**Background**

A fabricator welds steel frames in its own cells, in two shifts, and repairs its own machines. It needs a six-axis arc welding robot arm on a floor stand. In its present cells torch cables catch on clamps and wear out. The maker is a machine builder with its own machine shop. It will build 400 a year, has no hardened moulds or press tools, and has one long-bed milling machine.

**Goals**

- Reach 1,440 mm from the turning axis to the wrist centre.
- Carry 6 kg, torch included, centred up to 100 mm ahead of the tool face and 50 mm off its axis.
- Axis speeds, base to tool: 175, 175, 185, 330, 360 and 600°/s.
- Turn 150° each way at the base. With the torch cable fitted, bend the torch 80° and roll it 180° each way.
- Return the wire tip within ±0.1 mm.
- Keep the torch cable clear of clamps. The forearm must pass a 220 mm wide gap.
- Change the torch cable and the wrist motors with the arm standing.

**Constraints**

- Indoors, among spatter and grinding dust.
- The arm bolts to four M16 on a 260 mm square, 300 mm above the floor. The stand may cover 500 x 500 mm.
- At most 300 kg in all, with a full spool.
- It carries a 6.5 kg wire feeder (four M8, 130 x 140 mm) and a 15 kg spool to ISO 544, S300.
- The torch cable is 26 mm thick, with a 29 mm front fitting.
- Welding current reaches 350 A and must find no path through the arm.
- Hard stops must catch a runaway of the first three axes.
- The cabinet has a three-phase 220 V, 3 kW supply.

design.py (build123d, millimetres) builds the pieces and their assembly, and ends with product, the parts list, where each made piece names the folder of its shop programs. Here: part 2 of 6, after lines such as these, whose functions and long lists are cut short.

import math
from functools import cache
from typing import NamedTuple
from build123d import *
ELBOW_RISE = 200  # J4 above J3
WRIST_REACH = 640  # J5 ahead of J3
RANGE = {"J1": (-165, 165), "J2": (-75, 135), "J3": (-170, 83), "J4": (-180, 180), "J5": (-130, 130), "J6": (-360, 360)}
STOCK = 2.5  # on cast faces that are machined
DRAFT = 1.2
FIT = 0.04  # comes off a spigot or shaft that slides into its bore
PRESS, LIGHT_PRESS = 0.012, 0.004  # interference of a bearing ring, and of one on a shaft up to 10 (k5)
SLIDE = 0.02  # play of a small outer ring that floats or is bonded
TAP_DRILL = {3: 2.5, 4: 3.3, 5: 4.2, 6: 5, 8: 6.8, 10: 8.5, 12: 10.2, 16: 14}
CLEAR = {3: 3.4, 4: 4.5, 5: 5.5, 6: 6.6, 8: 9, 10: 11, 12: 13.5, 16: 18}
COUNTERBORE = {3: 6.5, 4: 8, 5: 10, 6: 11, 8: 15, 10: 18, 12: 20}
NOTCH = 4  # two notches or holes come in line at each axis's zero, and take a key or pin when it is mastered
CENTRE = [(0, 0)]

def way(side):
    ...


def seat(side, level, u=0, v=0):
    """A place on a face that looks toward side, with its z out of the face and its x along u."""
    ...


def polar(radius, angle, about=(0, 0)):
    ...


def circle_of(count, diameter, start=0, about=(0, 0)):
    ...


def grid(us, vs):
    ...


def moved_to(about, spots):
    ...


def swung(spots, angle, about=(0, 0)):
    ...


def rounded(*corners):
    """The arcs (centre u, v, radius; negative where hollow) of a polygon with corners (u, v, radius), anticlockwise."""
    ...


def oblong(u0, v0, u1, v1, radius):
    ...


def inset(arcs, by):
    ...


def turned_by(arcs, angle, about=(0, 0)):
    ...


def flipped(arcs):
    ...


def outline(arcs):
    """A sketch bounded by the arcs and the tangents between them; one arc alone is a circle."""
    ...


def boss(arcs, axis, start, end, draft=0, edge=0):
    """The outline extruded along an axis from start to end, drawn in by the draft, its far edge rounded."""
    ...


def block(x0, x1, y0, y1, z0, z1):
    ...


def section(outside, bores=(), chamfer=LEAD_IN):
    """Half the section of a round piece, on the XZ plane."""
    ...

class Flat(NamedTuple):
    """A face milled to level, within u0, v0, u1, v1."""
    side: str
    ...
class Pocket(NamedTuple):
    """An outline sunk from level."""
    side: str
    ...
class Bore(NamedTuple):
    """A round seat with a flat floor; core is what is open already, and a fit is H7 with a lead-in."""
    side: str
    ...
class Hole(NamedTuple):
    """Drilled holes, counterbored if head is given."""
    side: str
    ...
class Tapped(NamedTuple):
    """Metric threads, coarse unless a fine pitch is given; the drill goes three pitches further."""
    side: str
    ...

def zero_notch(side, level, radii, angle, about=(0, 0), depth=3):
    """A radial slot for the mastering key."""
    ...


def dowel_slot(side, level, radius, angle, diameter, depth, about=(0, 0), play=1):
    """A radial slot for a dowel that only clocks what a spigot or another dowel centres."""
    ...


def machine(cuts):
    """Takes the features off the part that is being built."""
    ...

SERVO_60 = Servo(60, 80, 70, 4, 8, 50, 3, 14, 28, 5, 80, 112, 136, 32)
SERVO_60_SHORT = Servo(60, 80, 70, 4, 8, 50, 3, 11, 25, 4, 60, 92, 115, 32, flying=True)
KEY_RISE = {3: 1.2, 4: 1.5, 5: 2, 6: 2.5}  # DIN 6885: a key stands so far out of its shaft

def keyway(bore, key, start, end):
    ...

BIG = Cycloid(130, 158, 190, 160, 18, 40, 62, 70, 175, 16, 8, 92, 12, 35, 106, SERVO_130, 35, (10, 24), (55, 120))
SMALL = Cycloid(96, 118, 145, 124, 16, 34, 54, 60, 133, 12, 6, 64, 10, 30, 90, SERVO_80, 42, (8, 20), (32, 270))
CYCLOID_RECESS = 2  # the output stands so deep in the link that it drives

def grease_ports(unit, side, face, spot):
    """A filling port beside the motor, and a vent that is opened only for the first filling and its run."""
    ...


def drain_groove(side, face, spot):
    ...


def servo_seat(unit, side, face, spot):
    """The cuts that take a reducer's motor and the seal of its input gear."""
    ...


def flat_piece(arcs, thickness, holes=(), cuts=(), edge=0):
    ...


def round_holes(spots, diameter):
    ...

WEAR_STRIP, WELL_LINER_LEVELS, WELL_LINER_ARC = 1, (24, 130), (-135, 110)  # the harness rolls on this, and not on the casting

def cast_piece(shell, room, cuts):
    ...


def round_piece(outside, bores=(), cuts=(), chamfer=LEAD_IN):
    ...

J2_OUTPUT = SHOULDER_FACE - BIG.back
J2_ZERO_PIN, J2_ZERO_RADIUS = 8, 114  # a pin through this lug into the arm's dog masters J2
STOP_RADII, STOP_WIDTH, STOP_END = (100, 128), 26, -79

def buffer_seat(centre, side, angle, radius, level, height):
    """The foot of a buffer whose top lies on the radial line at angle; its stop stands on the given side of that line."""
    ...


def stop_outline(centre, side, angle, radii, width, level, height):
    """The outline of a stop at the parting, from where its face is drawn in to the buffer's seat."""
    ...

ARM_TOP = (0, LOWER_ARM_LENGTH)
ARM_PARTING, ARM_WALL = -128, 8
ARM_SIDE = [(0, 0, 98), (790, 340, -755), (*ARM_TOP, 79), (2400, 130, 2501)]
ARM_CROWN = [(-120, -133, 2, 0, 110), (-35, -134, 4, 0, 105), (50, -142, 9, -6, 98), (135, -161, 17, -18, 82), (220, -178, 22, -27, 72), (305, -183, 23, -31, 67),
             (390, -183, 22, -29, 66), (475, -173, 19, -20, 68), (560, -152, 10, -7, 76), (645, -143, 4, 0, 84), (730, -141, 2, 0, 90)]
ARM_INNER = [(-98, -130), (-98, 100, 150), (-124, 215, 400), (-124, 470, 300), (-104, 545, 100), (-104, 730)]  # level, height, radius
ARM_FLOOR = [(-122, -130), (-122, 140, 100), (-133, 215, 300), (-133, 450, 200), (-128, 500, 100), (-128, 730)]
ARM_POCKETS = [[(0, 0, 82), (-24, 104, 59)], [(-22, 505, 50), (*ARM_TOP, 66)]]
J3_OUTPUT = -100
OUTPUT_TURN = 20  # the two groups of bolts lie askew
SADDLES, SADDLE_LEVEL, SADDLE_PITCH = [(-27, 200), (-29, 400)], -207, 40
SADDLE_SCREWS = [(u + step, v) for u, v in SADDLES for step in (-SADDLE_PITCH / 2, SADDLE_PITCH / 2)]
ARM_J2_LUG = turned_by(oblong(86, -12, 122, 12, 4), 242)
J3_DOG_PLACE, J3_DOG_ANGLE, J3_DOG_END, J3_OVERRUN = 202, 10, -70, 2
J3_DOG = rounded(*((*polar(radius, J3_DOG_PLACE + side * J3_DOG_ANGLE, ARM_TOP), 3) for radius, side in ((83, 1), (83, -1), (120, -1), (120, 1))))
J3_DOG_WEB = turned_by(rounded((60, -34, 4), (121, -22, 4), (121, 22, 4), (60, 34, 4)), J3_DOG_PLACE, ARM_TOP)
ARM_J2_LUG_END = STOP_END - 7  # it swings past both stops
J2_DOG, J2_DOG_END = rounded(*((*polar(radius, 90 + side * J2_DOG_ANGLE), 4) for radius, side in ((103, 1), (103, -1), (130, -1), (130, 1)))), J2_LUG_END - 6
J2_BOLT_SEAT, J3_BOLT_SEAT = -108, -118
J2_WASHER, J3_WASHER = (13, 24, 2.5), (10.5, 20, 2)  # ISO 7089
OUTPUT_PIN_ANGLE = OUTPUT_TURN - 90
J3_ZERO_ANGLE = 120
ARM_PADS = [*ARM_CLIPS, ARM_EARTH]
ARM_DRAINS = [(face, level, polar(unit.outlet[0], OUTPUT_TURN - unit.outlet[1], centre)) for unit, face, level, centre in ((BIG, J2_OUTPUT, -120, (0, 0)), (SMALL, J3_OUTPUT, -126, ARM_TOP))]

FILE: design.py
ARM_CUTS = [
    Bore("+Y", J2_OUTPUT + CYCLOID_RECESS + 3, (0, 0), 198, 3, fit=False),
    Bore("+Y", J2_OUTPUT + CYCLOID_RECESS, (0, 0), BIG.output, CYCLOID_RECESS),
    Bore("+Y", J3_OUTPUT + 6, ARM_TOP, 156, 6 - CYCLOID_RECESS, fit=False),
    Bore("+Y", J3_OUTPUT + CYCLOID_RECESS, ARM_TOP, SMALL.output, CYCLOID_RECESS),
    BIG.pin_seat("+Y", J2_OUTPUT, angle=OUTPUT_PIN_ANGLE),
    SMALL.pin_seat("+Y", J3_OUTPUT, ARM_TOP, OUTPUT_PIN_ANGLE),
    Bore("+Y", J2_DOG_END, (0, J2_ZERO_RADIUS), J2_ZERO_PIN, 12),
    zero_notch("+Y", J3_OUTPUT + CYCLOID_RECESS, (74, 82), J3_ZERO_ANGLE, ARM_TOP),
    *(Bore("-Y", -123, spot, J2_WASHER[1] + 1, 123 + J2_BOLT_SEAT, fit=False) for spot in BIG.output_holes(turn=OUTPUT_TURN)),
    Hole("-Y", J2_BOLT_SEAT, BIG.output_holes(turn=OUTPUT_TURN), CLEAR[12], 29),
    *(Bore("-Y", -129, spot, J3_WASHER[1] + 1, 129 + J3_BOLT_SEAT, fit=False) for spot in SMALL.output_holes(ARM_TOP, OUTPUT_TURN)),
    Hole("-Y", J3_BOLT_SEAT, SMALL.output_holes(ARM_TOP, OUTPUT_TURN), CLEAR[10], 23),
    *(cut for face, level, spot in ARM_DRAINS for cut in (
        drain_groove("+Y", face, spot), Bore("-Y", level - 3, spot, 16, 3, fit=False), Tapped("-Y", level, [spot], 8, 12), Hole("-Y", level, [spot], TAP_DRILL[8], face - level))),
    *(cut for level, spot in ARM_PADS for cut in (Bore("-Y", level - 3, spot, 20, 3, fit=False), Tapped("-Y", level, [spot], 5, 9))),
    *(Flat("-Y", SADDLE_LEVEL, (u - 35, v - 15, u + 35, v + 15)) for u, v in SADDLES),
    Tapped("-Y", SADDLE_LEVEL, SADDLE_SCREWS, 5, 9),
]


def arm_crown(wall=0):
    sections = []
    for height, crease, crown, middle, half in ARM_CROWN:
        level = lambda x: crease - crown * (1 - ((x - middle) / half) ** 2) + wall * 1.1
        bow = Edge.make_bezier((middle - 125, level(middle - 125), height), (middle, 2 * level(middle) - level(middle - 125), height), (middle + 125, level(middle + 125), height))
        back = Wire.make_polygon([bow @ 1, (middle + 125, -60, height), (middle - 125, -60, height), bow @ 0], close=False)
        sections.append(Wire([bow, *back.edges()]))
    return Solid.make_loft(sections)


def arm_beyond(line):
    """All that lies outboard of a line in the front view."""
    return boss(rounded((-260, line[0][1], 5), (*line[0], 5), *line[1:-1], (*line[-1], 5), (-260, line[-1][1], 5)), "X", -160, 160)


@cache
def arm_shell():
    with BuildPart() as inboard:
        add(boss(ARM_SIDE, "Y", ARM_PARTING, -80, DRAFT))
        add(arm_beyond(ARM_INNER), mode=Mode.INTERSECT)
        fillet(inboard.edges(Select.NEW), 3.5)
    with BuildPart() as shell:
        add(boss(ARM_SIDE, "Y", ARM_PARTING, -230, DRAFT))
        add(arm_crown(), mode=Mode.INTERSECT)
        fillet(shell.faces().filter_by(GeomType.BSPLINE).sort_by(SortBy.AREA)[-1].edges(), 3)
        add(inboard.part)
        add(boss([(0, 0, 96)], "Y", -110, J2_OUTPUT + CYCLOID_RECESS + STOCK, DRAFT))
        add(boss([(*ARM_TOP, 77)], "Y", -115, J3_OUTPUT + CYCLOID_RECESS + STOCK, DRAFT))
        add(boss(ARM_J2_LUG, "Y", ARM_PARTING, ARM_J2_LUG_END, DRAFT, 2) + boss(ARM_J2_LUG, "Y", ARM_PARTING, ARM_PARTING - 3, DRAFT))
        add(boss(J2_DOG, "Y", ARM_INNER[0][0] - 12, J2_DOG_END, DRAFT, 1.5))
        add(boss(J3_DOG_WEB, "Y", ARM_PARTING, -106, DRAFT) + boss(J3_DOG_WEB, "Y", ARM_PARTING, ARM_PARTING - 4, DRAFT))
        add(boss(J3_DOG, "Y", -110, J3_DOG_END, DRAFT, 1.5))
        for u, v in SADDLES:
            add(boss([(u - SADDLE_PITCH / 2, v, 9), (u + SADDLE_PITCH / 2, v, 9)], "Y", -180, SADDLE_LEVEL - STOCK, 3))
    return shell.part


@cache
def arm_room():
    """The two bolt pockets and the tunnel for the harness between them."""
    with BuildPart() as room:
        add(boss(inset(ARM_SIDE, ARM_WALL + 1), "Y", -100, -230) & block(-150, 150, -240, -90, 135, 480))
        add(arm_crown(ARM_WALL), mode=Mode.INTERSECT)
        for u, v in SADDLES:
            add(boss([(u - SADDLE_PITCH / 2, v, 10), (u + SADDLE_PITCH / 2, v, 10)], "Y", -215, -183, 3, 3), mode=Mode.SUBTRACT)
        for pocket in ARM_POCKETS:
            add(boss(pocket, "Y", -215, -110, DRAFT))
        add(arm_beyond(ARM_FLOOR), mode=Mode.INTERSECT)
        add([boss([(*spot, 9)], "Y", -118, level - STOCK, 3) for level, spot in ARM_PADS], mode=Mode.SUBTRACT)
    return room.part


def make_lower_arm():
    return cast_piece(arm_shell(), arm_room(), ARM_CUTS)


# ---------------------------------------------------------------- elbow housing, from the J3 axis
J4_AXIS = (0, ELBOW_RISE)
ELBOW_WALL = 6
ELBOW_FACE = J3_OUTPUT + SMALL.back  # the J3 reducer's flange lies here
J3_MOTOR_FACE = J3_OUTPUT + SMALL.motor_face
BEAM = [(0, 0, 72), (198, 178, 58), (140, 200, 42), (28, 138, -58)]
BEAM_SIDES = (-60, 22)
BARREL_BACK, BARREL_FRONT = 85, 263
BARREL = [(BARREL_BACK, 79), (150, 78), (238, 69), (BARREL_FRONT + 5, 68)]  # x, radius
BARREL_INSIDE = [(BARREL_BACK - 8, 57), (120, 57), (126, 68), (222, 62), (232, 54), (BARREL_FRONT + 5, 54)]
CABLE_BOX = rounded((100, 105, 28), (245, 105, 55), (245, 265, 58), (100, 265, 36))
CABLE_BOX_FACE = -140
ELBOW_COVER_SCREWS = [(237, 205), (237, 165), (180, 113), (108, 205), (165, 257)]
TOP_PADS, TOP_PAD_LEVEL, TOP_PAD_HALF = [(135, 161), (203, 225)], ELBOW_RISE + 84, 62
J4_BELT = (5, 430, 28, 48)  # pitch, length, teeth on the motor and on the reducer
J5_BELT = (3, 600, 24, 40)
J6_BELT = (3, 780, 24, 72)


def belt_centres(belt):
    pitch, length, small, large = belt
    straight = length - pitch * (small + large) / 2
    return (straight + math.sqrt(straight ** 2 - 2 * (pitch * (large - small) / math.pi) ** 2)) / 4


WING_ANGLE = -11  # the J4 motor hangs a little below its axis
J4_MOTOR = polar(belt_centres(J4_BELT), WING_ANGLE, J4_AXIS)
MOTOR_PLATE = oblong(-46, -30, 46, 30, 7)
MOTOR_PLATE_SCREWS = grid((-39, 39), (-18, 18))
MOTOR_PLATE_THICKNESS, BELT_TRAVEL = 4, 2
MOTOR_WINDOW = oblong(-33.5, -32, 33.5, 32, 6)
WING = [(0, 0, 84), (belt_centres(J4_BELT) + 18, 0, 48)]  # about the J4 axis
BELT_COVER_SCREWS = [polar(77, angle) for angle in (70, 150, 210, 290)] + [(belt_centres(J4_BELT) + 59, 0)]
J4_FLANGE, J4_FLANGE_SEAT, J4_OUTPUT = 142, 102, 132  # strain wave reducer of size 32
J4_FLANGE_SCREWS = circle_of(12, 132, 15)
J4_BEARING, J4_BEARING_AT = (90, 115, 13), 240  # 6818
J4_SEAL = (90, 115, 9)
FEEDER_PAD, FEEDER_PAD_FACE = oblong(-88, -38, -50, 52, 8), -84
FEEDER_PAD_SCREWS = grid((-36, 2), (-22, 36))
BEAM_PORT, BEAM_PORT_FACE = (128, 82), 24  # the leads of the J3 and J4 motors come out here
BEAM_PORT_CIRCLE = 54
BEAM_PORT_SCREWS = circle_of(2, BEAM_PORT_CIRCLE, 45, BEAM_PORT)
# The arm's dog meets a buffer on a cast stop beyond each end of J3's range. At full speed, forearm, load and rotor bring 63 J; the buffer takes that in 10 mm
# with 13 kN, which stresses stop and dog to 120 MPa at most. Its stud only holds it in place
J3_STOPS = [(side, J3_DOG_PLACE + limit + side * (J3_DOG_ANGLE + J3_OVERRUN)) for side, limit in zip((-1, 1), RANGE["J3"])]
J3_STOP_RADII, J3_STOP_END = (83, 117), -100
J3_GUSSET = [(40, -4), (125, -48)]  # the sloping back of each stop's web: radius, level
J3_BUFFER, J3_BUFFER_LEVEL, J3_BUFFER_STUD = (30, 25), -84, (8, 12)
J3_BUFFER_THREAD = Tapped("+Z", 0, CENTRE, J3_BUFFER_STUD[0], J3_BUFFER_STUD[1] + 2)
J3_BUFFER_SEATS = [buffer_seat((0, 0), side, angle, sum(J3_STOP_RADII) / 2, J3_BUFFER_LEVEL, J3_BUFFER[1]) for side, angle in J3_STOPS]
JUNCTION_SCREWS = [(0, -27), (0, 27)]
ELBOW_JUNCTION, ELBOW_LEDGE = (125, 161), -84
# The wrist's leads are gripped by a gland on this plate and by a clip on the spindle, and lie in a coil between two wear strips
LEAD_GLAND, LEAD_PLATE_SCREWS, BARREL_LINER_START = (172, 220), [(135, 240), (223, 185)], 150
# The feeder's gas hose and control lead leave the cable box backward, inboard of the lower arm's swing
FEEDER_GLANDS, GLAND_PAD, GLAND_PAD_END = {"gas": (-100, 230), "control": (-100, 205)}, oblong(BARREL_BACK - 4.5, 191, 106, 244, 5), -115
ELBOW_CLIP = (140, 114)  # the screw of the harness clip
# The screw bosses of the cable box run down to its ledge as ribs; the one above the control lead's gland stops short of it
BOX_BOSS, SHORT_BOSS = 7, ELBOW_COVER_SCREWS[3]
BOX_RIBS = [spot for spot in (*ELBOW_COVER_SCREWS, ELBOW_CLIP) if spot != SHORT_BOSS]
ELBOW_CUTS = [
    Bore("-Y", ELBOW_FACE - 4, (0, 0), SMALL.flange + 15, 4, SMALL.spigot - 6, False),
    Bore("-Y", ELBOW_FACE, (0, 0), SMALL.spigot, SMALL.length + 3 - SMALL.back, SMALL.spigot - 6),
    Tapped("-Y", ELBOW_FACE, SMALL.holes(), 6, 14),
    zero_notch("-Y", ELBOW_FACE, (73, 82), J3_ZERO_ANGLE),
    Flat("-Y", CABLE_BOX_FACE, (90, 95, 255, 275)),
    Tapped("-Y", CABLE_BOX_FACE, ELBOW_COVER_SCREWS, 4, 10),
    Tapped("-Y", CABLE_BOX_FACE, [ELBOW_CLIP], 5, 9),
    Tapped("-Y", ELBOW_LEDGE, moved_to(ELBOW_JUNCTION, JUNCTION_SCREWS) + LEAD_PLATE_SCREWS, 4, 8),
    Bore("+Y", BEAM_SIDES[1] + 1, (0, 0), 112, BEAM_SIDES[1] + 1 - J3_MOTOR_FACE, 0, False),
    *servo_seat(SMALL, "+Y", J3_MOTOR_FACE, (0, 0)),
    *grease_ports(SMALL, "+Y", J3_MOTOR_FACE, (0, 0)),
    Bore("+Y", BEAM_PORT_FACE + 4, BEAM_PORT, 68, 4, 30, False),
    Tapped("+Y", BEAM_PORT_FACE, BEAM_PORT_SCREWS, 4, 9),
    Flat("-X", FEEDER_PAD_FACE, (-70, -50, 35, 65)),
    Tapped("-X", FEEDER_PAD_FACE, FEEDER_PAD_SCREWS, 8, 17),
    Flat("-X", BARREL_BACK, (GLAND_PAD_END - 3, 112, 200, 290)),
    Tapped("-X", BARREL_BACK, list(FEEDER_GLANDS.values()), 16, 24, True, 1.5),
    Bore("-X", BARREL_BACK, J4_AXIS, J4_FLANGE, J4_FLANGE_SEAT - BARREL_BACK, 114),
    Bore("-X", J4_FLANGE_SEAT, J4_AXIS, 120, 24, 114, False, True),
    Tapped("-X", J4_FLANGE_SEAT, moved_to(J4_AXIS, J4_FLANGE_SCREWS), 5, 11),
    Pocket("-X", BARREL_BACK, turned_by(MOTOR_WINDOW, WING_ANGLE, J4_MOTOR), 16),
    Tapped("-X", BARREL_BACK, swung(MOTOR_PLATE_SCREWS, WING_ANGLE, J4_MOTOR) + swung(BELT_COVER_SCREWS, WING_ANGLE, J4_AXIS), 4, 8),
    Flat("+X", BARREL_FRONT, (-75, 125, 75, 275)),
    Bore("+X", BARREL_FRONT, J4_AXIS, J4_BEARING[1] - PRESS, BARREL_FRONT - J4_BEARING_AT, 108),
    zero_notch("+X", BARREL_FRONT, (65, 72), -90, J4_AXIS),
    Flat("+Z", TOP_PAD_LEVEL, (125, -70, 235, 70)),
    Tapped("+Z", TOP_PAD_LEVEL, grid([sum(pad) / 2 for pad in TOP_PADS], (-50, 50)), 6, 10),
]


def barrel(profile):
    sketch = Face(Wire.make_polygon([(profile[0][0], 0, ELBOW_RISE), *((x, 0, ELBOW_RISE + radius) for x, radius in profile), (profile[-1][0], 0, ELBOW_RISE)]))
    return Solid.revolve(sketch, 360, Axis((0, 0, ELBOW_RISE), (1, 0, 0)))


def both_ways(arcs, right, left, edge=0, draft=DRAFT):
    """An outline drawn to both sides from the parting at y = 0."""
    return boss(arcs, "Y", 0, right, draft, edge) + boss(arcs, "Y", 0, left, draft, edge)


def j3_stop(side, angle, inner=J3_STOP_RADII[0]):
    return stop_outline((0, 0), side, angle, (inner, J3_STOP_RADII[1]), STOP_WIDTH, J3_BUFFER_LEVEL, J3_BUFFER[1])


def j3_gusset(side, angle):
    """The web that ties a stop to the J3 boss."""
    (inner, high), (outer, low) = J3_GUSSET
    slope = boss(rounded((inner, ELBOW_FACE, 1), (outer, ELBOW_FACE, 1), (outer, low, 1), (inner, high, 1)), "Z", -70, 70).rotate(Axis.Y, -angle)
    web = boss(inset(j3_stop(side, angle, 48), -2), "Y", 0, ELBOW_FACE + 2, DRAFT, 2) & slope
    return web.fillet(3, web.faces().sort_by(Axis.Y)[-1].edges())


@cache
def elbow_shell():
    with BuildPart() as shell:
        add(barrel(BARREL) & both_ways(oblong(0, 100, BARREL_FRONT + 4, 300, 5), -90, 90, draft=1))
        add(boss(inset(CABLE_BOX, -3), "Y", 0, CABLE_BOX_FACE - STOCK, DRAFT) + boss(inset(CABLE_BOX, -3), "Y", 0, 16, DRAFT, 14))
        for start, end in TOP_PADS:
            add(both_ways(oblong(start, ELBOW_RISE + 30, end, TOP_PAD_LEVEL + STOCK + 1, 3), -TOP_PAD_HALF, TOP_PAD_HALF, 1.5))
            fillet(shell.edges(Select.NEW), 3)
        add(both_ways(BEAM, *BEAM_SIDES, 16))
        add(boss([(0, 0, 76)], "Y", 0, ELBOW_FACE - STOCK, DRAFT) + boss([(0, 0, 76)], "Y", 0, 15, DRAFT, 5))
        add(boss(turned_by(WING, WING_ANGLE, J4_AXIS), "X", 70, 110) & both_ways(oblong(BARREL_BACK - 6, 90, BARREL_BACK + 17, 310, 5), -100, 200, draft=1))
        add(boss(GLAND_PAD, "Y", -60, GLAND_PAD_END, DRAFT, 2))
        add(both_ways(FEEDER_PAD, -50, 16, 3))
        add(boss([(*BEAM_PORT, 34)], "Y", 10, BEAM_PORT_FACE + STOCK, 3))
        for stop in J3_STOPS:
            add(j3_gusset(*stop))
            add(boss(j3_stop(*stop), "Y", 0, J3_STOP_END, DRAFT, 1.5) & block(-150, 150, J3_STOP_END, J3_GUSSET[1][1] - 6, -150, 150))
    return shell.part


@cache
def elbow_room():
    """The barrel, the cable box and the hollow of the beam."""
    with BuildPart() as room:
        add(boss(inset(CABLE_BOX, ELBOW_WALL), "Y", CABLE_BOX_FACE - STOCK, ELBOW_LEDGE))
        add([boss([(*spot, BOX_BOSS + 1)], "Y", ELBOW_LEDGE + 1, CABLE_BOX_FACE - 4, 1) for spot in BOX_RIBS], mode=Mode.SUBTRACT)
        add(boss([(*SHORT_BOSS, BOX_BOSS)], "Y", CABLE_BOX_FACE - 4, CABLE_BOX_FACE + 20, edge=3), mode=Mode.SUBTRACT)
        add(boss(oblong(144, 128, 218, 243, 22), "Y", -90, -26))
        add(barrel(BARREL_INSIDE))
        beam = boss([(112, 76, 34), (180, 148, 35)], "Y", BEAM_SIDES[0] + ELBOW_WALL + 1, BEAM_SIDES[1] - 10)
        add(beam.fillet(12, [edge for face in beam.faces().filter_by(Axis.Y) for edge in face.edges()]))
        add(boss([(*BEAM_PORT, 19)], "Y", -10, BEAM_PORT_FACE + STOCK))
    return room.part


@cache
def elbow_gear_room():
    with BuildPart() as room:
        add(boss([(0, 0, SMALL.spigot / 2 - 3)], "Y", ELBOW_FACE - STOCK, J3_OUTPUT + SMALL.length + 4, 0, 3))
        add(boss([(0, 0, 16.5)], "Y", ELBOW_FACE, J3_MOTOR_FACE + 4))
        add(boss([(0, 0, 53)], "Y", BEAM_SIDES[1], J3_MOTOR_FACE + STOCK, DRAFT, 3))
    return room.part


def make_elbow_housing():
    buffer_holes = [hole.moved(place) for place in J3_BUFFER_SEATS for hole in J3_BUFFER_THREAD.solids()]
    return cast_piece(elbow_shell(), [elbow_room(), elbow_gear_room(), *buffer_holes], ELBOW_CUTS)


def make_barrel_liner():
    """A closed ring that bridges the barrel's windows, with a hole where the wrist's leads come in."""
    (x0, r0), (x1, r1) = BARREL_INSIDE[2:4]
    wall = [(x, r0 + (r1 - r0) * (x - x0) / (x1 - x0)) for x in (BARREL_LINER_START, x1)]
    with BuildPart() as liner:
        add(barrel(wall))
        add(barrel([(x, radius - WEAR_STRIP) for x, radius in wall]), mode=Mode.SUBTRACT)
        add(boss(turned_by(oblong(-12, -12, 12, 16, 8), 0, LEAD_GLAND), "Y", -80, -40), mode=Mode.SUBTRACT)
    return liner.part


# ---------------------------------------------------------------- covers: open toward z = 0, drawn in their link's two other coordinates
COVER_WALL = 4


def cap(arcs, start, depth, draft, edge, crown):
    """A drafted body with its far face flat or crowned, and the rim of that face rounded."""
    if not crown:
        return boss(arcs, "Z", start, depth, draft, edge)
    height, radius = crown
    body = (boss(arcs, "Z", start, depth + 5, draft) & boss([(height, depth - radius, radius)], "X", -50, 400)).solid()
    return body.fillet(edge, body.faces().sort_by(Axis.Z)[-1].edges())


def cover_casting(arcs, depth, edge, screws, draft=2, boss_radius=6, crown=None):
    """A cover's body with stock on its rim, and its hollow."""
    with BuildPart() as body:
        add(cap(arcs, 0, depth, draft, edge, crown))
        add(boss(arcs, "Z", 0, -STOCK))
    with BuildPart() as hollow:
        add(cap(inset(arcs, COVER_WALL - STOCK * math.tan(math.radians(draft))), -STOCK, depth - COVER_WALL, draft, edge - COVER_WALL, crown))
        add([boss([(u, v, boss_radius + 0.035 * depth)], "Z", depth, -STOCK, 2) for u, v in screws], mode=Mode.SUBTRACT)
    return body.part, hollow.part


def cover_cuts(screws, depth, seat_height):
    return [Flat("-Z", 0, (-800, -400, 800, 400), 4), Hole("+Z", depth, screws, CLEAR[4], depth, COUNTERBORE[4], depth - seat_height)]


SPOUT, SPOUT_ANGLE, SPOUT_RADIUS = (88, 94), 225, 30
ELBOW_COVER = [(*polar(25, SPOUT_ANGLE, SPOUT), SPOUT_RADIUS), (158, 64, -41), *CABLE_BOX[1:], (40, 178, -60)]
# The spout's rear wall is cut back, so that it clears the lower arm when J3's buffer is squeezed: along the spout from its mouth, and up from the rim
SPOUT_RELIEF = rounded((-34, -10, 2), (10, -10, 2), (10, 38, 2), (-30, 38, 10))
ELBOW_COVER_DEPTH, ELBOW_COVER_SEAT = 50, 8
ELBOW_COVER_CROWN = (90, 750)  # the height at which it is deepest, and the radius with which it falls away
ELBOW_COVER_CUTS = cover_cuts(ELBOW_COVER_SCREWS, ELBOW_COVER_DEPTH, ELBOW_COVER_SEAT)


@cache
def elbow_cover_casting():
    spout = Pos(*SPOUT) * Rot(0, 0, SPOUT_ANGLE)
    mouth = block(0, 90, -60, 60, -20, 80).moved(spout * Rot(0, -3, 0))
    body, hollow = (part - mouth for part in cover_casting(ELBOW_COVER, ELBOW_COVER_DEPTH, 22, ELBOW_COVER_SCREWS, 3, 6.5, ELBOW_COVER_CROWN))
    return body, hollow + (boss(SPOUT_RELIEF, "Y", 0, -60).moved(spout) & body)


def make_elbow_cover():
    return cast_piece(*elbow_cover_casting(), ELBOW_COVER_CUTS)


BELT_COVER_DEPTH, BELT_COVER_SEAT, GUIDE_HOLE = 37, 8, 46
BELT_COVER_CUTS = [*cover_cuts(BELT_COVER_SCREWS, BELT_COVER_DEPTH, BELT_COVER_SEAT), Bore("+Z", BELT_COVER_DEPTH, (0, 0), GUIDE_HOLE, COVER_WALL, 0, False, True)]


def belt_cover_casting():
    return cover_casting(WING, BELT_COVER_DEPTH, 9, BELT_COVER_SCREWS, DRAFT, 5.5)


def make_belt_cover():
    return cast_piece(*belt_cover_casting(), BELT_COVER_CUTS)


# ---------------------------------------------------------------- fork, on the J4 axis; x counts from J3
FORK_ROOT, ROOT_WALL = 265, 12
J5_AXIS = (WRIST_REACH, 0)
PRONG_INNER, PRONG_FLOOR, PRONG_SEAM, FORK_COVER_DEPTH, FORK_WALL = 62, 69, 80, 17, 5
TIP = (*J5_AXIS, 54)
FORK_BACK = [(392, -43, 150), (FORK_ROOT + 26, 81, 26)]  # the arch's two upper corners
FORK_COVER = [(FORK_ROOT + 17, 4, 17), (296, 17, 30), (378, -62, -76), TIP, *FORK_BACK]
FORK_SIDE = [(FORK_ROOT + 4.5, -64, 8), (294, -60, 12), (420, -140, -132), TIP, FORK_BACK[0], (FORK_ROOT + 22.5, 81, 26)]
FORK_SECTION = [(0, 0, 68), (PRONG_SEAM + STOCK - 8, -14, 8), (PRONG_SEAM + STOCK - 8, 120, 8), (8 - PRONG_SEAM - STOCK, 120, 8), (8 - PRONG_SEAM - STOCK, -14, 8)]
FORK_WINDOW = rounded((450, -28, 36), (515, -PRONG_INNER, 150), (720, -PRONG_INNER, 5), (720, PRONG_INNER, 5), (515, PRONG_INNER, 150), (450, 28, 36))
CHANNEL = [(-17, -45, 30), (17, -45, 30), (33, 9, 14), (-33, 9, 14)]
CHANNEL_FLARE, CHANNEL_MOUTH = (385, 495), [(-34, -45, 30), (34, -45, 30), (33, -6, 29), (-33, -6, 29)]
FORK_COVER_SCREWS = [(312, 101), (410, 99), (511, 76), (606, 56), (688, 0), (585, -32), (481, -4), (380, 20), (296, -7), (271, 47)]
FORK_CIRCLE, FORK_WASHER, FORK_PIN = 36, (6.4, 12, 1.6), (6, 14)
FORK_SCREWS = [polar(FORK_CIRCLE, side + step) for side in (0, 180) for step in (-24, 0, 24)] + [(0, -FORK_CIRCLE), (0, FORK_CIRCLE)]
FORK_PIN_ANGLE, FORK_PIN_OUT = -57, 6
FORK_PIN_SPOT = polar(FORK_CIRCLE, FORK_PIN_ANGLE)
ACCESS_FACE, ACCESS_HOLE = 450, 13  # the top screw and its driver go through the arch's front wall, which is then plugged
HARNESS_HOLES, HARNESS_HOLE = [polar(35.5, 90 + side * 22) for side in (-1, 1)], 14
SPINDLE_PILOT, PASSAGE = 50, 40  # the torch cable goes through J4 and J6 with its front fitting on
MOTOR_LEVEL, MOTOR_SEAT = 61, 67
J5_MOTOR = (WRIST_REACH - math.sqrt(belt_centres(J5_BELT) ** 2 - MOTOR_LEVEL ** 2), MOTOR_LEVEL)
J6_MOTOR = (WRIST_REACH - math.sqrt(belt_centres(J6_BELT) ** 2 - MOTOR_LEVEL ** 2), MOTOR_LEVEL)
MOTOR_ROOM = rounded((FORK_ROOT + ROOT_WALL, 28, 2), (441, 28, 6), (441, 92, 6), (400, 101, 60), (FORK_ROOT + ROOT_WALL, 101, 18))
ARCH_POCKET, ARCH_POCKET_LEVELS = rounded((426, 27, 4), (484, 56, 4), (426, 56, 4)), (28, 84)  # the motor room runs on into the root of each prong
LEAD_HATCH, WRIST_JUNCTION = oblong(282, 52, 344, 94, 8), (313, 36)  # the leads of both wrist motors come out here, to their plugs under the right cover
J5_ZERO = polar(46.5, -25)
CAP_BODY, CAP_FLANGE, CAP_SEAT = 66, 82, 72
CAP_SCREWS = circle_of(8, 74, 22.5)
J5_BEARING, J5_BEARING_AT = (60, 78, 10), 64  # 6812
J5_FLOAT = 0.5  # its outer ring slides in its seat, since the reducer in the other prong locates the wrist
FORK_PADS = grid((478,), (-63, 63))
FORK_PAD_LEVEL = 94

FORK_CUTS = [
    Flat("-X", FORK_ROOT, (-90, -75, 90, 112)),
    Bore("-X", FORK_ROOT, (0, 0), SPINDLE_PILOT, 4, 0),
    Bore("-X", FORK_ROOT + 4, (0, 0), PASSAGE + 2, ROOT_WALL - 4, 0, False, True),
    Hole("-X", FORK_ROOT, FORK_SCREWS, CLEAR[6], ROOT_WALL),
    Hole("-X", FORK_ROOT, HARNESS_HOLES, HARNESS_HOLE, ROOT_WALL + 3),
    dowel_slot("-X", FORK_ROOT, FORK_CIRCLE, FORK_PIN_ANGLE, FORK_PIN[0], FORK_PIN_OUT + 1),
    zero_notch("-X", FORK_ROOT, (62, 72), -90),
    Tapped("-Y", -PRONG_FLOOR, moved_to(WRIST_JUNCTION, [(v, u) for u, v in JUNCTION_SCREWS]), 4, PRONG_FLOOR - 56, True),
    Hole("+Y", CAP_SEAT + 4, moved_to(J5_AXIS, [J5_ZERO]), NOTCH, CAP_SEAT + 6 - PRONG_INNER, reamed=True),
    *(cut for side, sign, motor in (("-Y", -1, J5_MOTOR), ("+Y", 1, J6_MOTOR)) for cut in (
        Flat(side, sign * PRONG_SEAM, (255, -70, 700, 112), 4),
        Pocket(side, sign * (PRONG_FLOOR + 1), turned_by(oblong(-49, -31.5, 49, 31.5, 7), 0, motor), PRONG_FLOOR + 1 - MOTOR_SEAT),
        Tapped(side, sign * MOTOR_SEAT, moved_to(motor, MOTOR_PLATE_SCREWS), 4, MOTOR_SEAT - 56, True),
        Tapped(side, sign * PRONG_SEAM, FORK_COVER_SCREWS, 4, 10))),
    Bore("-Y", -CAP_SEAT - 5, J5_AXIS, CAP_FLANGE + 2, 5, CAP_BODY - 6, False),
    Bore("-Y", -CAP_SEAT, J5_AXIS, CAP_BODY, CAP_SEAT - PRONG_INNER, CAP_BODY - 6, through=True),
    Tapped("-Y", -CAP_SEAT, moved_to(J5_AXIS, CAP_SCREWS), 4, CAP_SEAT - PRONG_INNER, True),
    Bore("+Y", CAP_SEAT + 5, J5_AXIS, CAP_FLANGE + 2, 3, CAP_BODY - 6, False),
    Bore("+Y", J5_BEARING_AT + J5_BEARING[2], J5_AXIS, J5_BEARING[1], J5_BEARING[2] + J5_FLOAT, CAP_BODY - 6),
    Bore("+Y", J5_BEARING_AT - J5_FLOAT, J5_AXIS, 73, J5_BEARING_AT - J5_FLOAT - PRONG_INNER, CAP_BODY - 6, False, True),
    Tapped("+Z", FORK_PAD_LEVEL, FORK_PADS, 5, 8),
    Hole("+X", ACCESS_FACE + 1, FORK_SCREWS[-1:], ACCESS_HOLE, 16),
]


def fork_pocket(sign):
    """The room for a belt in one prong."""
    with BuildPart() as pocket:
        add(boss(inset(FORK_COVER, FORK_WALL), "Y", sign * (PRONG_SEAM + STOCK), sign * PRONG_FLOOR, 2, 2))
        add([boss([(u, v, 5.5)], "Y", sign * (PRONG_FLOOR - 1), sign * (PRONG_SEAM + 4), 2) for u, v in FORK_COVER_SCREWS], mode=Mode.SUBTRACT)
        add(boss([(*J5_AXIS, 52)], "Y", sign * (PRONG_FLOOR - 1), sign * (CAP_SEAT + 4), 3), mode=Mode.SUBTRACT)
    return pocket.part


@cache
def fork_shell():
    with BuildPart() as shell:
        add(both_ways(inset(FORK_SIDE, -1.5), -90, 90, draft=1))
        add(boss(FORK_WINDOW, "Z", -180, 160), mode=Mode.SUBTRACT)
        fillet(shell.edges(Select.NEW), 6)
        add(boss(FORK_SECTION, "X", 250, 420) + block(420, 710, -PRONG_SEAM - STOCK, PRONG_SEAM + STOCK, -80, 128), mode=Mode.INTERSECT)
        for u, v in FORK_PADS:
            add(boss([(u, v, 9)], "Z", 80, FORK_PAD_LEVEL, 5))
        add([fork_pocket(-1), fork_pocket(1)], mode=Mode.SUBTRACT)
    return shell.part


@cache
def fork_gap():
    """The channel in which the torch cable runs under the arch, and the eyes of the prongs."""
    with BuildPart() as gap:
        add(boss(CHANNEL, "X", CHANNEL_FLARE[0], FORK_ROOT + ROOT_WALL, 0, 2))
        stations = ((CHANNEL_FLARE[0], CHANNEL), (CHANNEL_FLARE[1], inset(CHANNEL_MOUTH, 0.5)), (560, inset(CHANNEL_MOUTH, 0.5)))
        loft([outline(arcs).moved(seat("+X", x)) for x, arcs in stations], ruled=True)
        add(boss([(*J5_AXIS, CAP_BODY / 2 - 3)], "Y", -CAP_SEAT - 4, CAP_SEAT + 4))
    return gap.part


@cache
def fork_motor_room():
    with BuildPart() as room:
        add(boss(MOTOR_ROOM, "Y", -56, 56))
        add([boss(arcs, "Z", *ARCH_POCKET_LEVELS, edge=3) for arcs in (ARCH_POCKET, flipped(ARCH_POCKET))])
        add(boss(turned_by(MOTOR_WINDOW, 0, J5_MOTOR), "Y", -50, -PRONG_FLOOR))
        add(boss(turned_by(MOTOR_WINDOW, 0, J6_MOTOR), "Y", 50, PRONG_FLOOR))
        add(boss(LEAD_HATCH, "Y", -50, -PRONG_FLOOR))
    return room.part


def make_fork():
    return cast_piece(fork_shell(), [fork_gap(), fork_motor_room()], FORK_CUTS)


def make_access_plug():
    return round_piece([(ACCESS_HOLE + 0.5, -7, 0), (ACCESS_HOLE + 2, 0, 1.5)])


FORK_COVER_SEAT = 6


def fork_cover_screws(hand):
    return [(u, hand * v) for u, v in FORK_COVER_SCREWS]


def fork_cover_casting(hand):
    """hand: 1 for the right prong, -1 for the left."""
    right = cover_casting(FORK_COVER, FORK_COVER_DEPTH, 13, FORK_COVER_SCREWS, boss_radius=5.5)
    return right if hand > 0 else [part.mirror(Plane.XZ) for part in right]


def fork_cover_cuts(hand):
    return cover_cuts(fork_cover_screws(hand), FORK_COVER_DEPTH, FORK_COVER_SEAT)


@cache
def make_right_fork_cover():
    return cast_piece(*fork_cover_casting(1), fork_cover_cuts(1))


def make_left_fork_cover():
    with BuildPart() as cover:
        mirror(make_right_fork_cover(), Plane.XZ)
    return cover.part


# ---------------------------------------------------------------- wrist body, from the J5 axis
WRIST_FACE, WRIST_PLATE_FACE, WRIST_BACK = 82, 90, 40
WRIST_OUTLINE = rounded((60.5, -36, 20), (60.5, 36, 20), (32, 66, 20), (-32, 66, 20), (-60.5, 36, 20), (-60.5, -36, 20), (-32, -66, 20), (32, -66, 20))
EAR = [(0, 0, 50), (52, -42, 10), (52, 42, 10)]
EARS = [(-55, -20.5), (20.5, 59.5)]
GEAR_MODULE, RING_TEETH, PINION_TEETH = 0.8, 85, 17
LAY = (GEAR_MODULE * (RING_TEETH + PINION_TEETH) / 2, 0)
GEAR_FLOOR, GEAR_FACES = 55, (56, 66)
J6_BEARING, J6_BEARING_AT = (60, 90, 13), 67  # crossed roller
J6_SEAL = (65, 80, 8)
REAR_SEAL, REAR_SEAL_AT = (45, 55, 7), 47  # closes the gear room at the back, on the ring gear's ground hub
LINER_SEAT, LINER_COLLAR = 47, (51, REAR_SEAL_AT - 2.5, REAR_SEAL_AT)
J5_FLANGE, J5_FLANGE_FACE, J5_FLANGE_SEAT, J5_OUTPUT = 90, -47, -33, -61  # strain wave reducer of size 20
J5_FLANGE_SCREWS = circle_of(12, 82, 15)
TRUNNION_SEAT, BEVEL_ROOM = 57, 40
TRUNNION_SCREWS = [polar(25, side * angle) for side in (1, -1) for angle in (40, 96, 152)]
# The lay shaft runs in an eccentric sleeve, which two set screws turn and lock to take the play out of the spur pair
SLEEVE_SEAT, SLEEVE_SHOULDER, ECCENTRIC = 21, 22, 0.2
SLEEVE_CENTRE = (LAY[0], ECCENTRIC)
LAY_SHIM = (14, 20, 1)  # DIN 988; it sets the bevel gear's depth
LAY_BEARING, LAY_BEARING_AT = (8, 16, 5), SLEEVE_SHOULDER + LAY_SHIM[2]  # 688; its outer ring is pushed in, and shut in by the shim
LAY_NEEDLES, LAY_NEEDLES_AT = (9, 16, 12), 42.5  # NK 9/12, for the pinion's 1 kN
SLEEVE_LOCK = 36
SLEEVE_SCREWS = grid((SLEEVE_LOCK,), (ECCENTRIC - 4.5, ECCENTRIC + 4.5))
WRIST_SCREWS = grid((-51, 51), (-30, 30)) + grid((-26, 26), (-57, 57))
WRIST_GREASE, WRIST_PLUG_FACE = (60, 0), 58
WRIST_PORTS = [("+Z", 1), ("-Z", -1)]  # grease goes in at the top
WRIST_CUTS = [
    Flat("+X", WRIST_FACE, (-70, -75, 70, 75)),
    Bore("+X", WRIST_FACE, (0, 0), J6_BEARING[1], WRIST_FACE - J6_BEARING_AT, 64),
    Bore("+X", J6_BEARING_AT, (0, 0), 78, J6_BEARING_AT - GEAR_FLOOR, 64, False),
    Bore("+X", GEAR_FLOOR, (0, 0), REAR_SEAL[1], GEAR_FLOOR - REAR_SEAL_AT, 30),
    Bore("+X", REAR_SEAL_AT, (0, 0), LINER_COLLAR[0] + 0.5, REAR_SEAL_AT - LINER_COLLAR[1], 30, False),
    Bore("+X", LINER_COLLAR[1], (0, 0), LINER_SEAT, LINER_COLLAR[1] + 2 - WRIST_BACK, 30),
    Bore("+X", WRIST_FACE, SLEEVE_CENTRE, SLEEVE_SEAT + 5, WRIST_FACE - GEAR_FLOOR, 0, False),
    Bore("+X", GEAR_FLOOR, SLEEVE_CENTRE, SLEEVE_SEAT, GEAR_FLOOR - SLEEVE_SHOULDER),
    Hole("+X", SLEEVE_SHOULDER, [SLEEVE_CENTRE], 17.5, 8),
    Tapped("+X", WRIST_FACE, WRIST_SCREWS, 4, 10),
    Bore("-Y", EARS[0][0] - 2, (0, 0), J5_FLANGE + 4, 6, 0, False),
    Bore("-Y", EARS[0][0] + 4, (0, 0), J5_FLANGE, J5_FLANGE_SEAT - EARS[0][0] - 4),
    Bore("-Y", J5_FLANGE_SEAT, (0, 0), 64, 6, 0, False),
    Tapped("-Y", J5_FLANGE_SEAT, J5_FLANGE_SCREWS, 4, 7.1),
    Bore("+Y", TRUNNION_SEAT + 4, (0, 0), 62, 4, 0, False),
    Bore("+Y", TRUNNION_SEAT, (0, 0), BEVEL_ROOM, TRUNNION_SEAT - 24.5),
    Tapped("+Y", TRUNNION_SEAT, TRUNNION_SCREWS, 4, 10),
    Tapped("+Y", 60, SLEEVE_SCREWS, 4, 14, True),
    Hole("+Y", 60, [J5_ZERO], NOTCH, 9, reamed=True),
    *(cut for side, sign in WRIST_PORTS for cut in (
        Bore(side, sign * (WRIST_PLUG_FACE + 8), WRIST_GREASE, 12, 8, 0, False),
        Tapped(side, sign * WRIST_PLUG_FACE, [WRIST_GREASE], 6, 9),
        Hole(side, sign * WRIST_PLUG_FACE, [WRIST_GREASE], TAP_DRILL[6], 22))),
]


@cache
def wrist_shell():
    with BuildPart() as body:
        add(boss(inset(WRIST_OUTLINE, -0.1), "X", WRIST_FACE + STOCK, WRIST_BACK, DRAFT, 17))
        for low, high in EARS:
            ear = boss(EAR, "Y", low - 5, high + 5) & boss(oblong(low, -70, high, 70, 2), "X", 64, -60, 1)
            add(ear.fillet(4, [edge for face in ear.faces().sort_by(SortBy.AREA)[-2:] for edge in face.edges() if edge.center().X < 45]))
    return body.part


def wrist_room():
    with BuildPart() as room:
        add(boss([(0, 0, 35)], "X", WRIST_FACE + STOCK, GEAR_FLOOR + STOCK, 3, 3))
        add(boss([(0, 0, 17)], "X", GEAR_FLOOR + STOCK + 1, WRIST_BACK, 3))
    return room.part


def make_wrist_body():
    return cast_piece(wrist_shell(), wrist_room(), WRIST_CUTS)


# ---------------------------------------------------------------- belt drives
HTD = {3: (0.38, 2, 1.2, 1.2), 5: (0.57, 3, 2.1, 1.7)}  # pitch: pitch line over the tips, groove's width and depth, belt's back


class Pulley(NamedTuple):
    """A toothed pulley with one flange; levels along z from the hub's end."""
    pitch: int
    teeth: int
    bore: float
    key: int
    hub: float
    hub_length: float
    width: float
    flange_outside: bool

    @property
    def tip(self):
        return round(self.teeth * self.pitch / math.pi - 2 * HTD[self.pitch][0], 2)

    @property
    def length(self):
        return self.hub_length + self.width + 1

    @property
    def tooth_levels(self):
        start = self.hub_length + (not self.flange_outside)
        return start, start + self.width

    @property
    def outside(self):
        start, end = self.tooth_levels
        flange = math.ceil(self.tip + 4)
        rim = [(self.tip, start, end), (flange, end, end + 1)] if self.flange_outside else [(flange, start - 1, start), (self.tip, start, end)]
        return [(self.hub, 0, self.hub_length), *rim]

    @property
    def bores(self):
        """A pulley on an input shaft is recessed for its end screw."""
        recess = self.length - END_SCREW_RECESS
        return [(self.bore, 0, recess), (14, recess, self.length)] if self.key == 3 else [(self.bore, 0, self.length)]

    @property
    def groove_radius(self):
        return self.tip / 2 - HTD[self.pitch][2] + HTD[self.pitch][1] / 2

    @property
    def set_screws(self):
        """Their thread and the angles at which they stand."""
        return (4, (0, 90)) if not self.key else (self.key - 1, (90,) * (self.key > 3))


END_SCREW_RECESS = 5
J4_MOTOR_PULLEY = Pulley(5, J4_BELT[2], SERVO_60.shaft + FIT / 2, SERVO_60.key, 30, 7, 14, False)
J4_PULLEY = Pulley(5, J4_BELT[3], 55, 0, 64, 7, 14, True)
WRIST_MOTOR_PULLEY = Pulley(3, J5_BELT[2], SERVO_60_SHORT.shaft + FIT / 2, SERVO_60_SHORT.key, 22, 6, 10, False)
J5_PULLEY = Pulley(3, J5_BELT[3], 10, 3, 18, 2, 10, True)
J6_PULLEY = Pulley(3, J6_BELT[3], 10, 3, 18, 8.5, 10, True)
MOTOR_PULLEY_AT, J4_PULLEY_AT, WRIST_PULLEY_END = 6, 78, 91
J4_BELT_LEVELS, WRIST_BELT_LEVELS = (70, 58), (80.5, 89.5)


def pulley_threads(pulley):
    size, angles = pulley.set_screws
    return [Tapped("+X" if angle == 0 else "+Y", pulley.hub / 2, [(0, pulley.hub_length / 2)], size, (pulley.hub - pulley.bore) / 2 + 0.8, True) for angle in angles]


def toothed_pulley(pulley):
    start, end = pulley.tooth_levels
    width = HTD[pulley.pitch][1]
    with BuildPart() as wheel:
        revolve(section(pulley.outside, pulley.bores, 0.3), Axis.Z)
        with BuildSketch(Plane.XY.offset(start)), PolarLocations(pulley.groove_radius + 0.6, pulley.teeth):
            SlotCenterToCenter(1.2, width)
        extrude(amount=end - start, mode=Mode.SUBTRACT)
        if pulley.key:
            add(keyway(pulley.bore, pulley.key, 0, pulley.length), mode=Mode.SUBTRACT)
        machine(pulley_threads(pulley))
    return wheel.part


def make_j4_pulley():
    return toothed_pulley(J4_PULLEY)


def make_j4_motor_pulley():
    return toothed_pulley(J4_MOTOR_PULLEY)


def make_j5_pulley():
    return toothed_pulley(J5_PULLEY)


def make_j6_pulley():
    return toothed_pulley(J6_PULLEY)


def make_wrist_motor_pulley():
    return toothed_pulley(WRIST_MOTOR_PULLEY)


def make_belt(belt, small, large, width):
    """From the large pulley at the origin to the motor on +x; its teeth are left undrawn."""
    run = [(0, 0, large.tip / 2 + 0.02), (belt_centres(belt), 0, small.tip / 2 + 0.02)]
    with BuildPart() as band:
        with BuildSketch():
            add(outline(inset(run, -HTD[belt[0]][3])))
            add(outline(run), mode=Mode.SUBTRACT)
        extrude(amount=width)
    return band.part


MOTOR_PLATE_HOLES = [[(u - BELT_TRAVEL, v, CLEAR[4] / 2), (u + BELT_TRAVEL, v, CLEAR[4] / 2)] for u, v in MOTOR_PLATE_SCREWS] + round_holes(CENTRE, SERVO_60.spigot + 0.3)
MOTOR_PLATE_CUTS = [Tapped("+Z", MOTOR_PLATE_THICKNESS, SERVO_60.holes, 4, MOTOR_PLATE_THICKNESS, True)]


def make_motor_plate():
    return flat_piece(MOTOR_PLATE, MOTOR_PLATE_THICKNESS, MOTOR_PLATE_HOLES, MOTOR_PLATE_CUTS)


# ---------------------------------------------------------------- J4: hollow strain wave reducer and spindle; z is the elbow's x
WAVE_RATIO = 50
J4_BACK = 86
SPINDLE_SCREWS, SPINDLE_FLANGE = circle_of(12, 102, 0), 10
J4_OUTPUT_THREADS = [Tapped("+Z", J4_OUTPUT, SPINDLE_SCREWS, 5, 12)]
GUIDE_TUBE = (44, PASSAGE, 44, 141)  # outside, bore, from, to
GUIDE_COLLAR = (58, J4_OUTPUT - 2.5, J4_OUTPUT - 0.5)  # shut in between the reducer and the spindle
J4_INPUT, J4_PILOT = (J4_PULLEY.bore, GUIDE_TUBE[0] + 2), 66  # the reducer's hollow input, outside and bore, and the recess in its output
SPINDLE_WAIST, SPINDLE_SHOULDER = 50, 238
COIL_CLIP_SEAT, COIL_CLIP_SCREW, COIL_CLIP_FLAT = -24, 226, 202  # the flat for the clip of the wrist's leads, its screw, and where it begins
SPINDLE_OUTSIDE = [(J4_PILOT - FIT, J4_OUTPUT - 2.5, J4_OUTPUT), (116, J4_OUTPUT, J4_OUTPUT + SPINDLE_FLANGE), (SPINDLE_WAIST, J4_OUTPUT + SPINDLE_FLANGE, SPINDLE_SHOULDER),
                   (J4_BEARING[0] + PRESS, SPINDLE_SHOULDER, FORK_ROOT), (SPINDLE_PILOT - FIT, FORK_ROOT, FORK_ROOT + 3.5)]
SPINDLE_BORES = [(GUIDE_COLLAR[0] + 0.5, *GUIDE_COLLAR[1:]), (GUIDE_TUBE[0], GUIDE_COLLAR[2], GUIDE_TUBE[3] + 0.5), (PASSAGE, GUIDE_TUBE[3] + 0.5, FORK_ROOT + 3.5)]
SPINDLE_CUTS = [Hole("-Z", J4_OUTPUT, SPINDLE_SCREWS, CLEAR[5], SPINDLE_FLANGE), Tapped("+Z", FORK_ROOT, FORK_SCREWS, 6, 15), Hole("+Z", FORK_ROOT, HARNESS_HOLES, HARNESS_HOLE, FORK_ROOT - SPINDLE_SHOULDER),
                Hole("+Z", FORK_ROOT, [FORK_PIN_SPOT], FORK_PIN[0], FORK_PIN[1] - FORK_PIN_OUT, reamed=True),
                Flat("-X", COIL_CLIP_SEAT, (-16, COIL_CLIP_FLAT, 16, COIL_CLIP_SCREW + 7), 1.5), Tapped("-X", COIL_CLIP_SEAT, [(0, COIL_CLIP_SCREW)], 4, 4.5, True)]
SPINDLE_STRIP = (SPINDLE_WAIST, SPINDLE_WAIST + 2 * WEAR_STRIP, COIL_CLIP_FLAT - BARREL_LINER_START)
GUIDE_OUTSIDE, GUIDE_BORES = [(GUIDE_TUBE[0] - 0.3, GUIDE_TUBE[2], GUIDE_COLLAR[1]), GUIDE_COLLAR, (GUIDE_TUBE[0] + 0.08, GUIDE_COLLAR[2], GUIDE_TUBE[3])], [GUIDE_TUBE[1:]]


def make_j4_reducer_case():
    holes = [Hole("-Z", J4_BACK, J4_FLANGE_SCREWS, CLEAR[5], J4_FLANGE_SEAT - J4_BACK)]
    return round_piece([(100, 79, J4_BACK), (J4_FLANGE - FIT, J4_BACK, J4_FLANGE_SEAT)], [(J4_INPUT[0] + 0.1, 79, 92), (100.1, 92, J4_FLANGE_SEAT)], holes)


def make_j4_reducer_output():
    return round_piece([(100, 92.1, 102.5), (118, 102.5, J4_OUTPUT)], [(78.5, 92.1, 120), (J4_INPUT[0] + 0.1, 120, J4_OUTPUT - 3), (J4_PILOT, J4_OUTPUT - 3, J4_OUTPUT)], J4_OUTPUT_THREADS)


def make_j4_wave_generator():
    level = J4_PULLEY_AT - J4_PULLEY.hub_length / 2
    outside, bore = J4_INPUT
    flats = [Flat(side, sum(way(side)) * (outside / 2 - 0.5), (-10, level - 3, 10, level + 3), 2) for side in ("-X", "+Y")]
    return round_piece([(outside - FIT, 56, 92.2), (78, 92.2, 119.8), (outside - FIT, 119.8, 128)], [(bore, 56, 128)], flats)


def make_j4_spindle():
    return round_piece(SPINDLE_OUTSIDE, SPINDLE_BORES, SPINDLE_CUTS)


def make_lead_bush():
    """It lines a hole through the spindle and the fork's root for two of the wrist's leads."""
    start, end = SPINDLE_SHOULDER - 2, FORK_ROOT + ROOT_WALL + 1
    return round_piece([(HARNESS_HOLE + 3, start, SPINDLE_SHOULDER), (HARNESS_HOLE, SPINDLE_SHOULDER, end)], [(HARNESS_HOLE - 3, start, end)])


def make_guide_tube():
    return round_piece(GUIDE_OUTSIDE, GUIDE_BORES)


# ---------------------------------------------------------------- J5: strain wave reducer, cap and input shaft; z is the fork's y
SHAFT_BEARING, SHAFT_BEARING_FLANGE = (10, 19, 5), 21  # F6800
SHAFT_SPACER = (10.1, 13, 9)  # between the inner rings, so that the pulley's screw doesn't pull through the balls
CAP_FACE = 76  # the outer face of the J5 cap and of the trunnion
SHAFT_END = 85.5
RING_SCREWS = circle_of(8, 58)
J5_RING_THREADS = [Tapped("-Z", J5_OUTPUT, RING_SCREWS, 3, 7)]
CAP_OUTSIDE = [(CAP_FLANGE, -CAP_FACE, -CAP_SEAT), (CAP_BODY - FIT, -CAP_SEAT, J5_OUTPUT), (48 - FIT, J5_OUTPUT, J5_OUTPUT + 2)]
# The outer ring next to the reducer is bonded and locates the shaft. The other floats, with its flange over this recess.
CAP_BORES = [(SHAFT_BEARING_FLANGE + 1, -CAP_FACE, 1 - CAP_FACE), (SHAFT_BEARING[1] + SLIDE, 1 - CAP_FACE, J5_OUTPUT + 2)]
CAP_CUTS = [Hole("-Z", -CAP_FACE, CAP_SCREWS, CLEAR[4], CAP_FACE - CAP_SEAT), Hole("-Z", -CAP_FACE, RING_SCREWS, CLEAR[3], CAP_FACE + J5_OUTPUT)]
KEY, KEY_LENGTH, PULLEY_KEY_AT, WAVE_KEY_AT = 3, 6, 81.5, -47
LONG_KEY_LENGTH = 12
WAVE_LEVELS, WAVE_RECESS = (-55, -29), -38.5  # an end screw in the recess clamps the wave generator to the shaft's collar


def keyseat(level, side="+X", surface=5, length=KEY_LENGTH):
    return Pocket(side, surface, [(0, level - (length - KEY) / 2, KEY / 2), (0, level + (length - KEY) / 2, KEY / 2)], KEY - KEY_RISE[KEY])


J5_SHAFT = [(10 - FIT / 2, -SHAFT_END, -CAP_FACE - 1), (10 + LIGHT_PRESS, -CAP_FACE - 1, J5_OUTPUT + 3), (13, J5_OUTPUT + 3, WAVE_LEVELS[0]),
            (10 - FIT / 2, WAVE_LEVELS[0], WAVE_RECESS - 0.5)]
J5_SHAFT_CUTS = [Tapped("-Z", -SHAFT_END, CENTRE, 4, 8), Tapped("+Z", WAVE_RECESS - 0.5, CENTRE, 4, 8), keyseat(-PULLEY_KEY_AT), keyseat(WAVE_KEY_AT)]


def make_j5_reducer_ring():
    return round_piece([(70, J5_OUTPUT, -47.1), (60, -47.1, -37.6)], [(48, J5_OUTPUT, -55.2), (30.1, -55.2, -37.6)], J5_RING_THREADS)


def make_j5_reducer_flange():
    holes = [Hole("-Z", J5_FLANGE_FACE, J5_FLANGE_SCREWS, CLEAR[4], J5_FLANGE_SEAT - J5_FLANGE_FACE)]
    return round_piece([(J5_FLANGE - FIT, J5_FLANGE_FACE, J5_FLANGE_SEAT), (62, J5_FLANGE_SEAT, -28)], [(60.1, J5_FLANGE_FACE, -37.5), (30.1, -37.5, -28)], holes)


def make_j5_wave_generator():
    with BuildPart() as generator:
        revolve(section([(30, *WAVE_LEVELS)], [(10, WAVE_LEVELS[0], WAVE_RECESS), (14, WAVE_RECESS, WAVE_LEVELS[1])], 0.3), Axis.Z)
        add(keyway(10, KEY, *WAVE_LEVELS), mode=Mode.SUBTRACT)
    return generator.part


def make_j5_cap():
    return round_piece(CAP_OUTSIDE, CAP_BORES, CAP_CUTS)


def make_j5_shaft():
    return round_piece(J5_SHAFT, cuts=J5_SHAFT_CUTS)


def make_key(length):
    """DIN 6885 A, lying on z = 0."""
    with BuildPart() as key:
        with BuildSketch():
            SlotOverall(length - 0.02, KEY - 0.02, rotation=90)
        extrude(amount=KEY)
    return key.part


# ---------------------------------------------------------------- J6: trunnion, bevel gears, lay shaft and hollow flange
BEVEL_TEETH, BEVEL_MODULE, BEVEL_FACE = (15, 30), 1, 5
# The ring gear is hobbed last, on its ground journals, in bar that is bought tempered to 320 HB: no quench warps it. Its flanks bear 740 MPa at the drive's rating, and last at 800.
# The pinion is hardened, and its journals are then ground from its pitch line. Each wheel runs within 0.01 to its journals.
# It is drawn with the 0.04 of backlash as cut. The sleeve closes that to 0.01 at the tightest tooth, 0.025 at the loosest.
# With the bevel pair's 1.4 and the bearings' 0.9, the flange has 3.3 to 4.8 minutes of arc of play: 0.10 to 0.15 at the wire.
BACKLASH, BEVEL_BACKLASH = 0.02, 0.015  # off each wheel's teeth
NEEDLE_PLAY = 0.004  # the lay shaft's race is ground to suit its needle bearing
SHIM = (10, 13, 1)  # DIN 988; the one under the pinion's bearing is picked to set its depth
PINION_BEARING, PINION_BEARING_AT = (10, 26, 12), 58.5  # 3000, double row, for the overhung pinion
PINION_BEARING_END = PINION_BEARING_AT + PINION_BEARING[2]
TRUNNION_OUTSIDE = [(BEVEL_ROOM - FIT, TRUNNION_SEAT - 3, TRUNNION_SEAT), (J5_BEARING[0] + PRESS, TRUNNION_SEAT, J5_BEARING_AT + J5_BEARING[2]), (64, J5_BEARING_AT + J5_BEARING[2], CAP_FACE)]
TRUNNION_BORES = [(30, TRUNNION_SEAT - 3, PINION_BEARING_AT), (PINION_BEARING[1] - PRESS, PINION_BEARING_AT, PINION_BEARING_END), (22, PINION_BEARING_END, CAP_FACE)]
TRUNNION_SINK = 7
TRUNNION_CUTS = [Hole("+Z", CAP_FACE, TRUNNION_SCREWS, CLEAR[4], CAP_FACE - TRUNNION_SEAT, 7.5, TRUNNION_SINK)]
PINION_KEY_AT = 78.5
# The pinion is cut on its shaft, and is drawn from the apex of its cone.
PINION_SHAFT = [(diameter, start - LAY[0], end - LAY[0]) for diameter, start, end in (
    (SHIM[1], LAY[0], PINION_BEARING_AT - SHIM[2]), (10 + LIGHT_PRESS, PINION_BEARING_AT - SHIM[2], PINION_BEARING_END), (10 - FIT / 2, PINION_BEARING_END, SHAFT_END))]
PINION_CUTS = [Tapped("+Z", SHAFT_END - LAY[0], CENTRE, 4, 8), keyseat(PINION_KEY_AT - LAY[0], length=LONG_KEY_LENGTH)]
GEAR_HUB, GEAR_SCREW_AT = (16, 8, LAY_BEARING_AT - 2), 14
LAY_KEY_AT = 15  # the key and retaining compound carry the torque without play; the set screw holds the gear while that cures
SLEEVE_LEVELS = (LAY_BEARING_AT, LAY_NEEDLES_AT + LAY_NEEDLES[2])
LAY_BEARING_END = LAY_BEARING_AT + LAY_BEARING[2]
LAY_OUTSIDE = [(8 - FIT / 2, 8, LAY_BEARING_AT), (8 + LIGHT_PRESS, LAY_BEARING_AT, LAY_BEARING_END), (LAY_NEEDLES[0], LAY_BEARING_END, GEAR_FLOOR),
               (10, GEAR_FLOOR, GEAR_FACES[0]), (GEAR_MODULE * (PINION_TEETH + 2), *GEAR_FACES)]
LAY_CUTS = [Flat("+X", 3.5, (-5, GEAR_SCREW_AT - 2.5, 5, GEAR_SCREW_AT + 2.5), 2), keyseat(LAY_KEY_AT, "-X", -4, LONG_KEY_LENGTH)]
SLEEVE_BLANK, SLEEVE_OUTSIDE, SLEEVE_CHAMFER = [(SLEEVE_SEAT + 2.5 * ECCENTRIC, *SLEEVE_LEVELS)], [(SLEEVE_SEAT - FIT / 4, *SLEEVE_LEVELS)], 0.7
SLEEVE_BORES = [(LAY_BEARING[1] + NEEDLE_PLAY, LAY_BEARING_AT, LAY_BEARING_END), (13, LAY_BEARING_END, LAY_NEEDLES_AT), (LAY_NEEDLES[1] - PRESS, LAY_NEEDLES_AT, SLEEVE_LEVELS[1])]
SLEEVE_CUTS = [Flat("+X", 8.5, (-9, SLEEVE_LOCK - 2.5, 9, SLEEVE_LOCK + 2.5), 3)]
HUB_END = J6_BEARING_AT + J6_BEARING[2]
JOURNAL_END = HUB_END - 0.3  # the ring gear's journal ends short of the inner ring's face, so that the flange always clamps that ring
TOOL_SCREWS, TOOL_PIN = circle_of(6, 52), polar(26, 18)  # the passage leaves no room for the pattern of ISO 9409-1 in a flange of this size
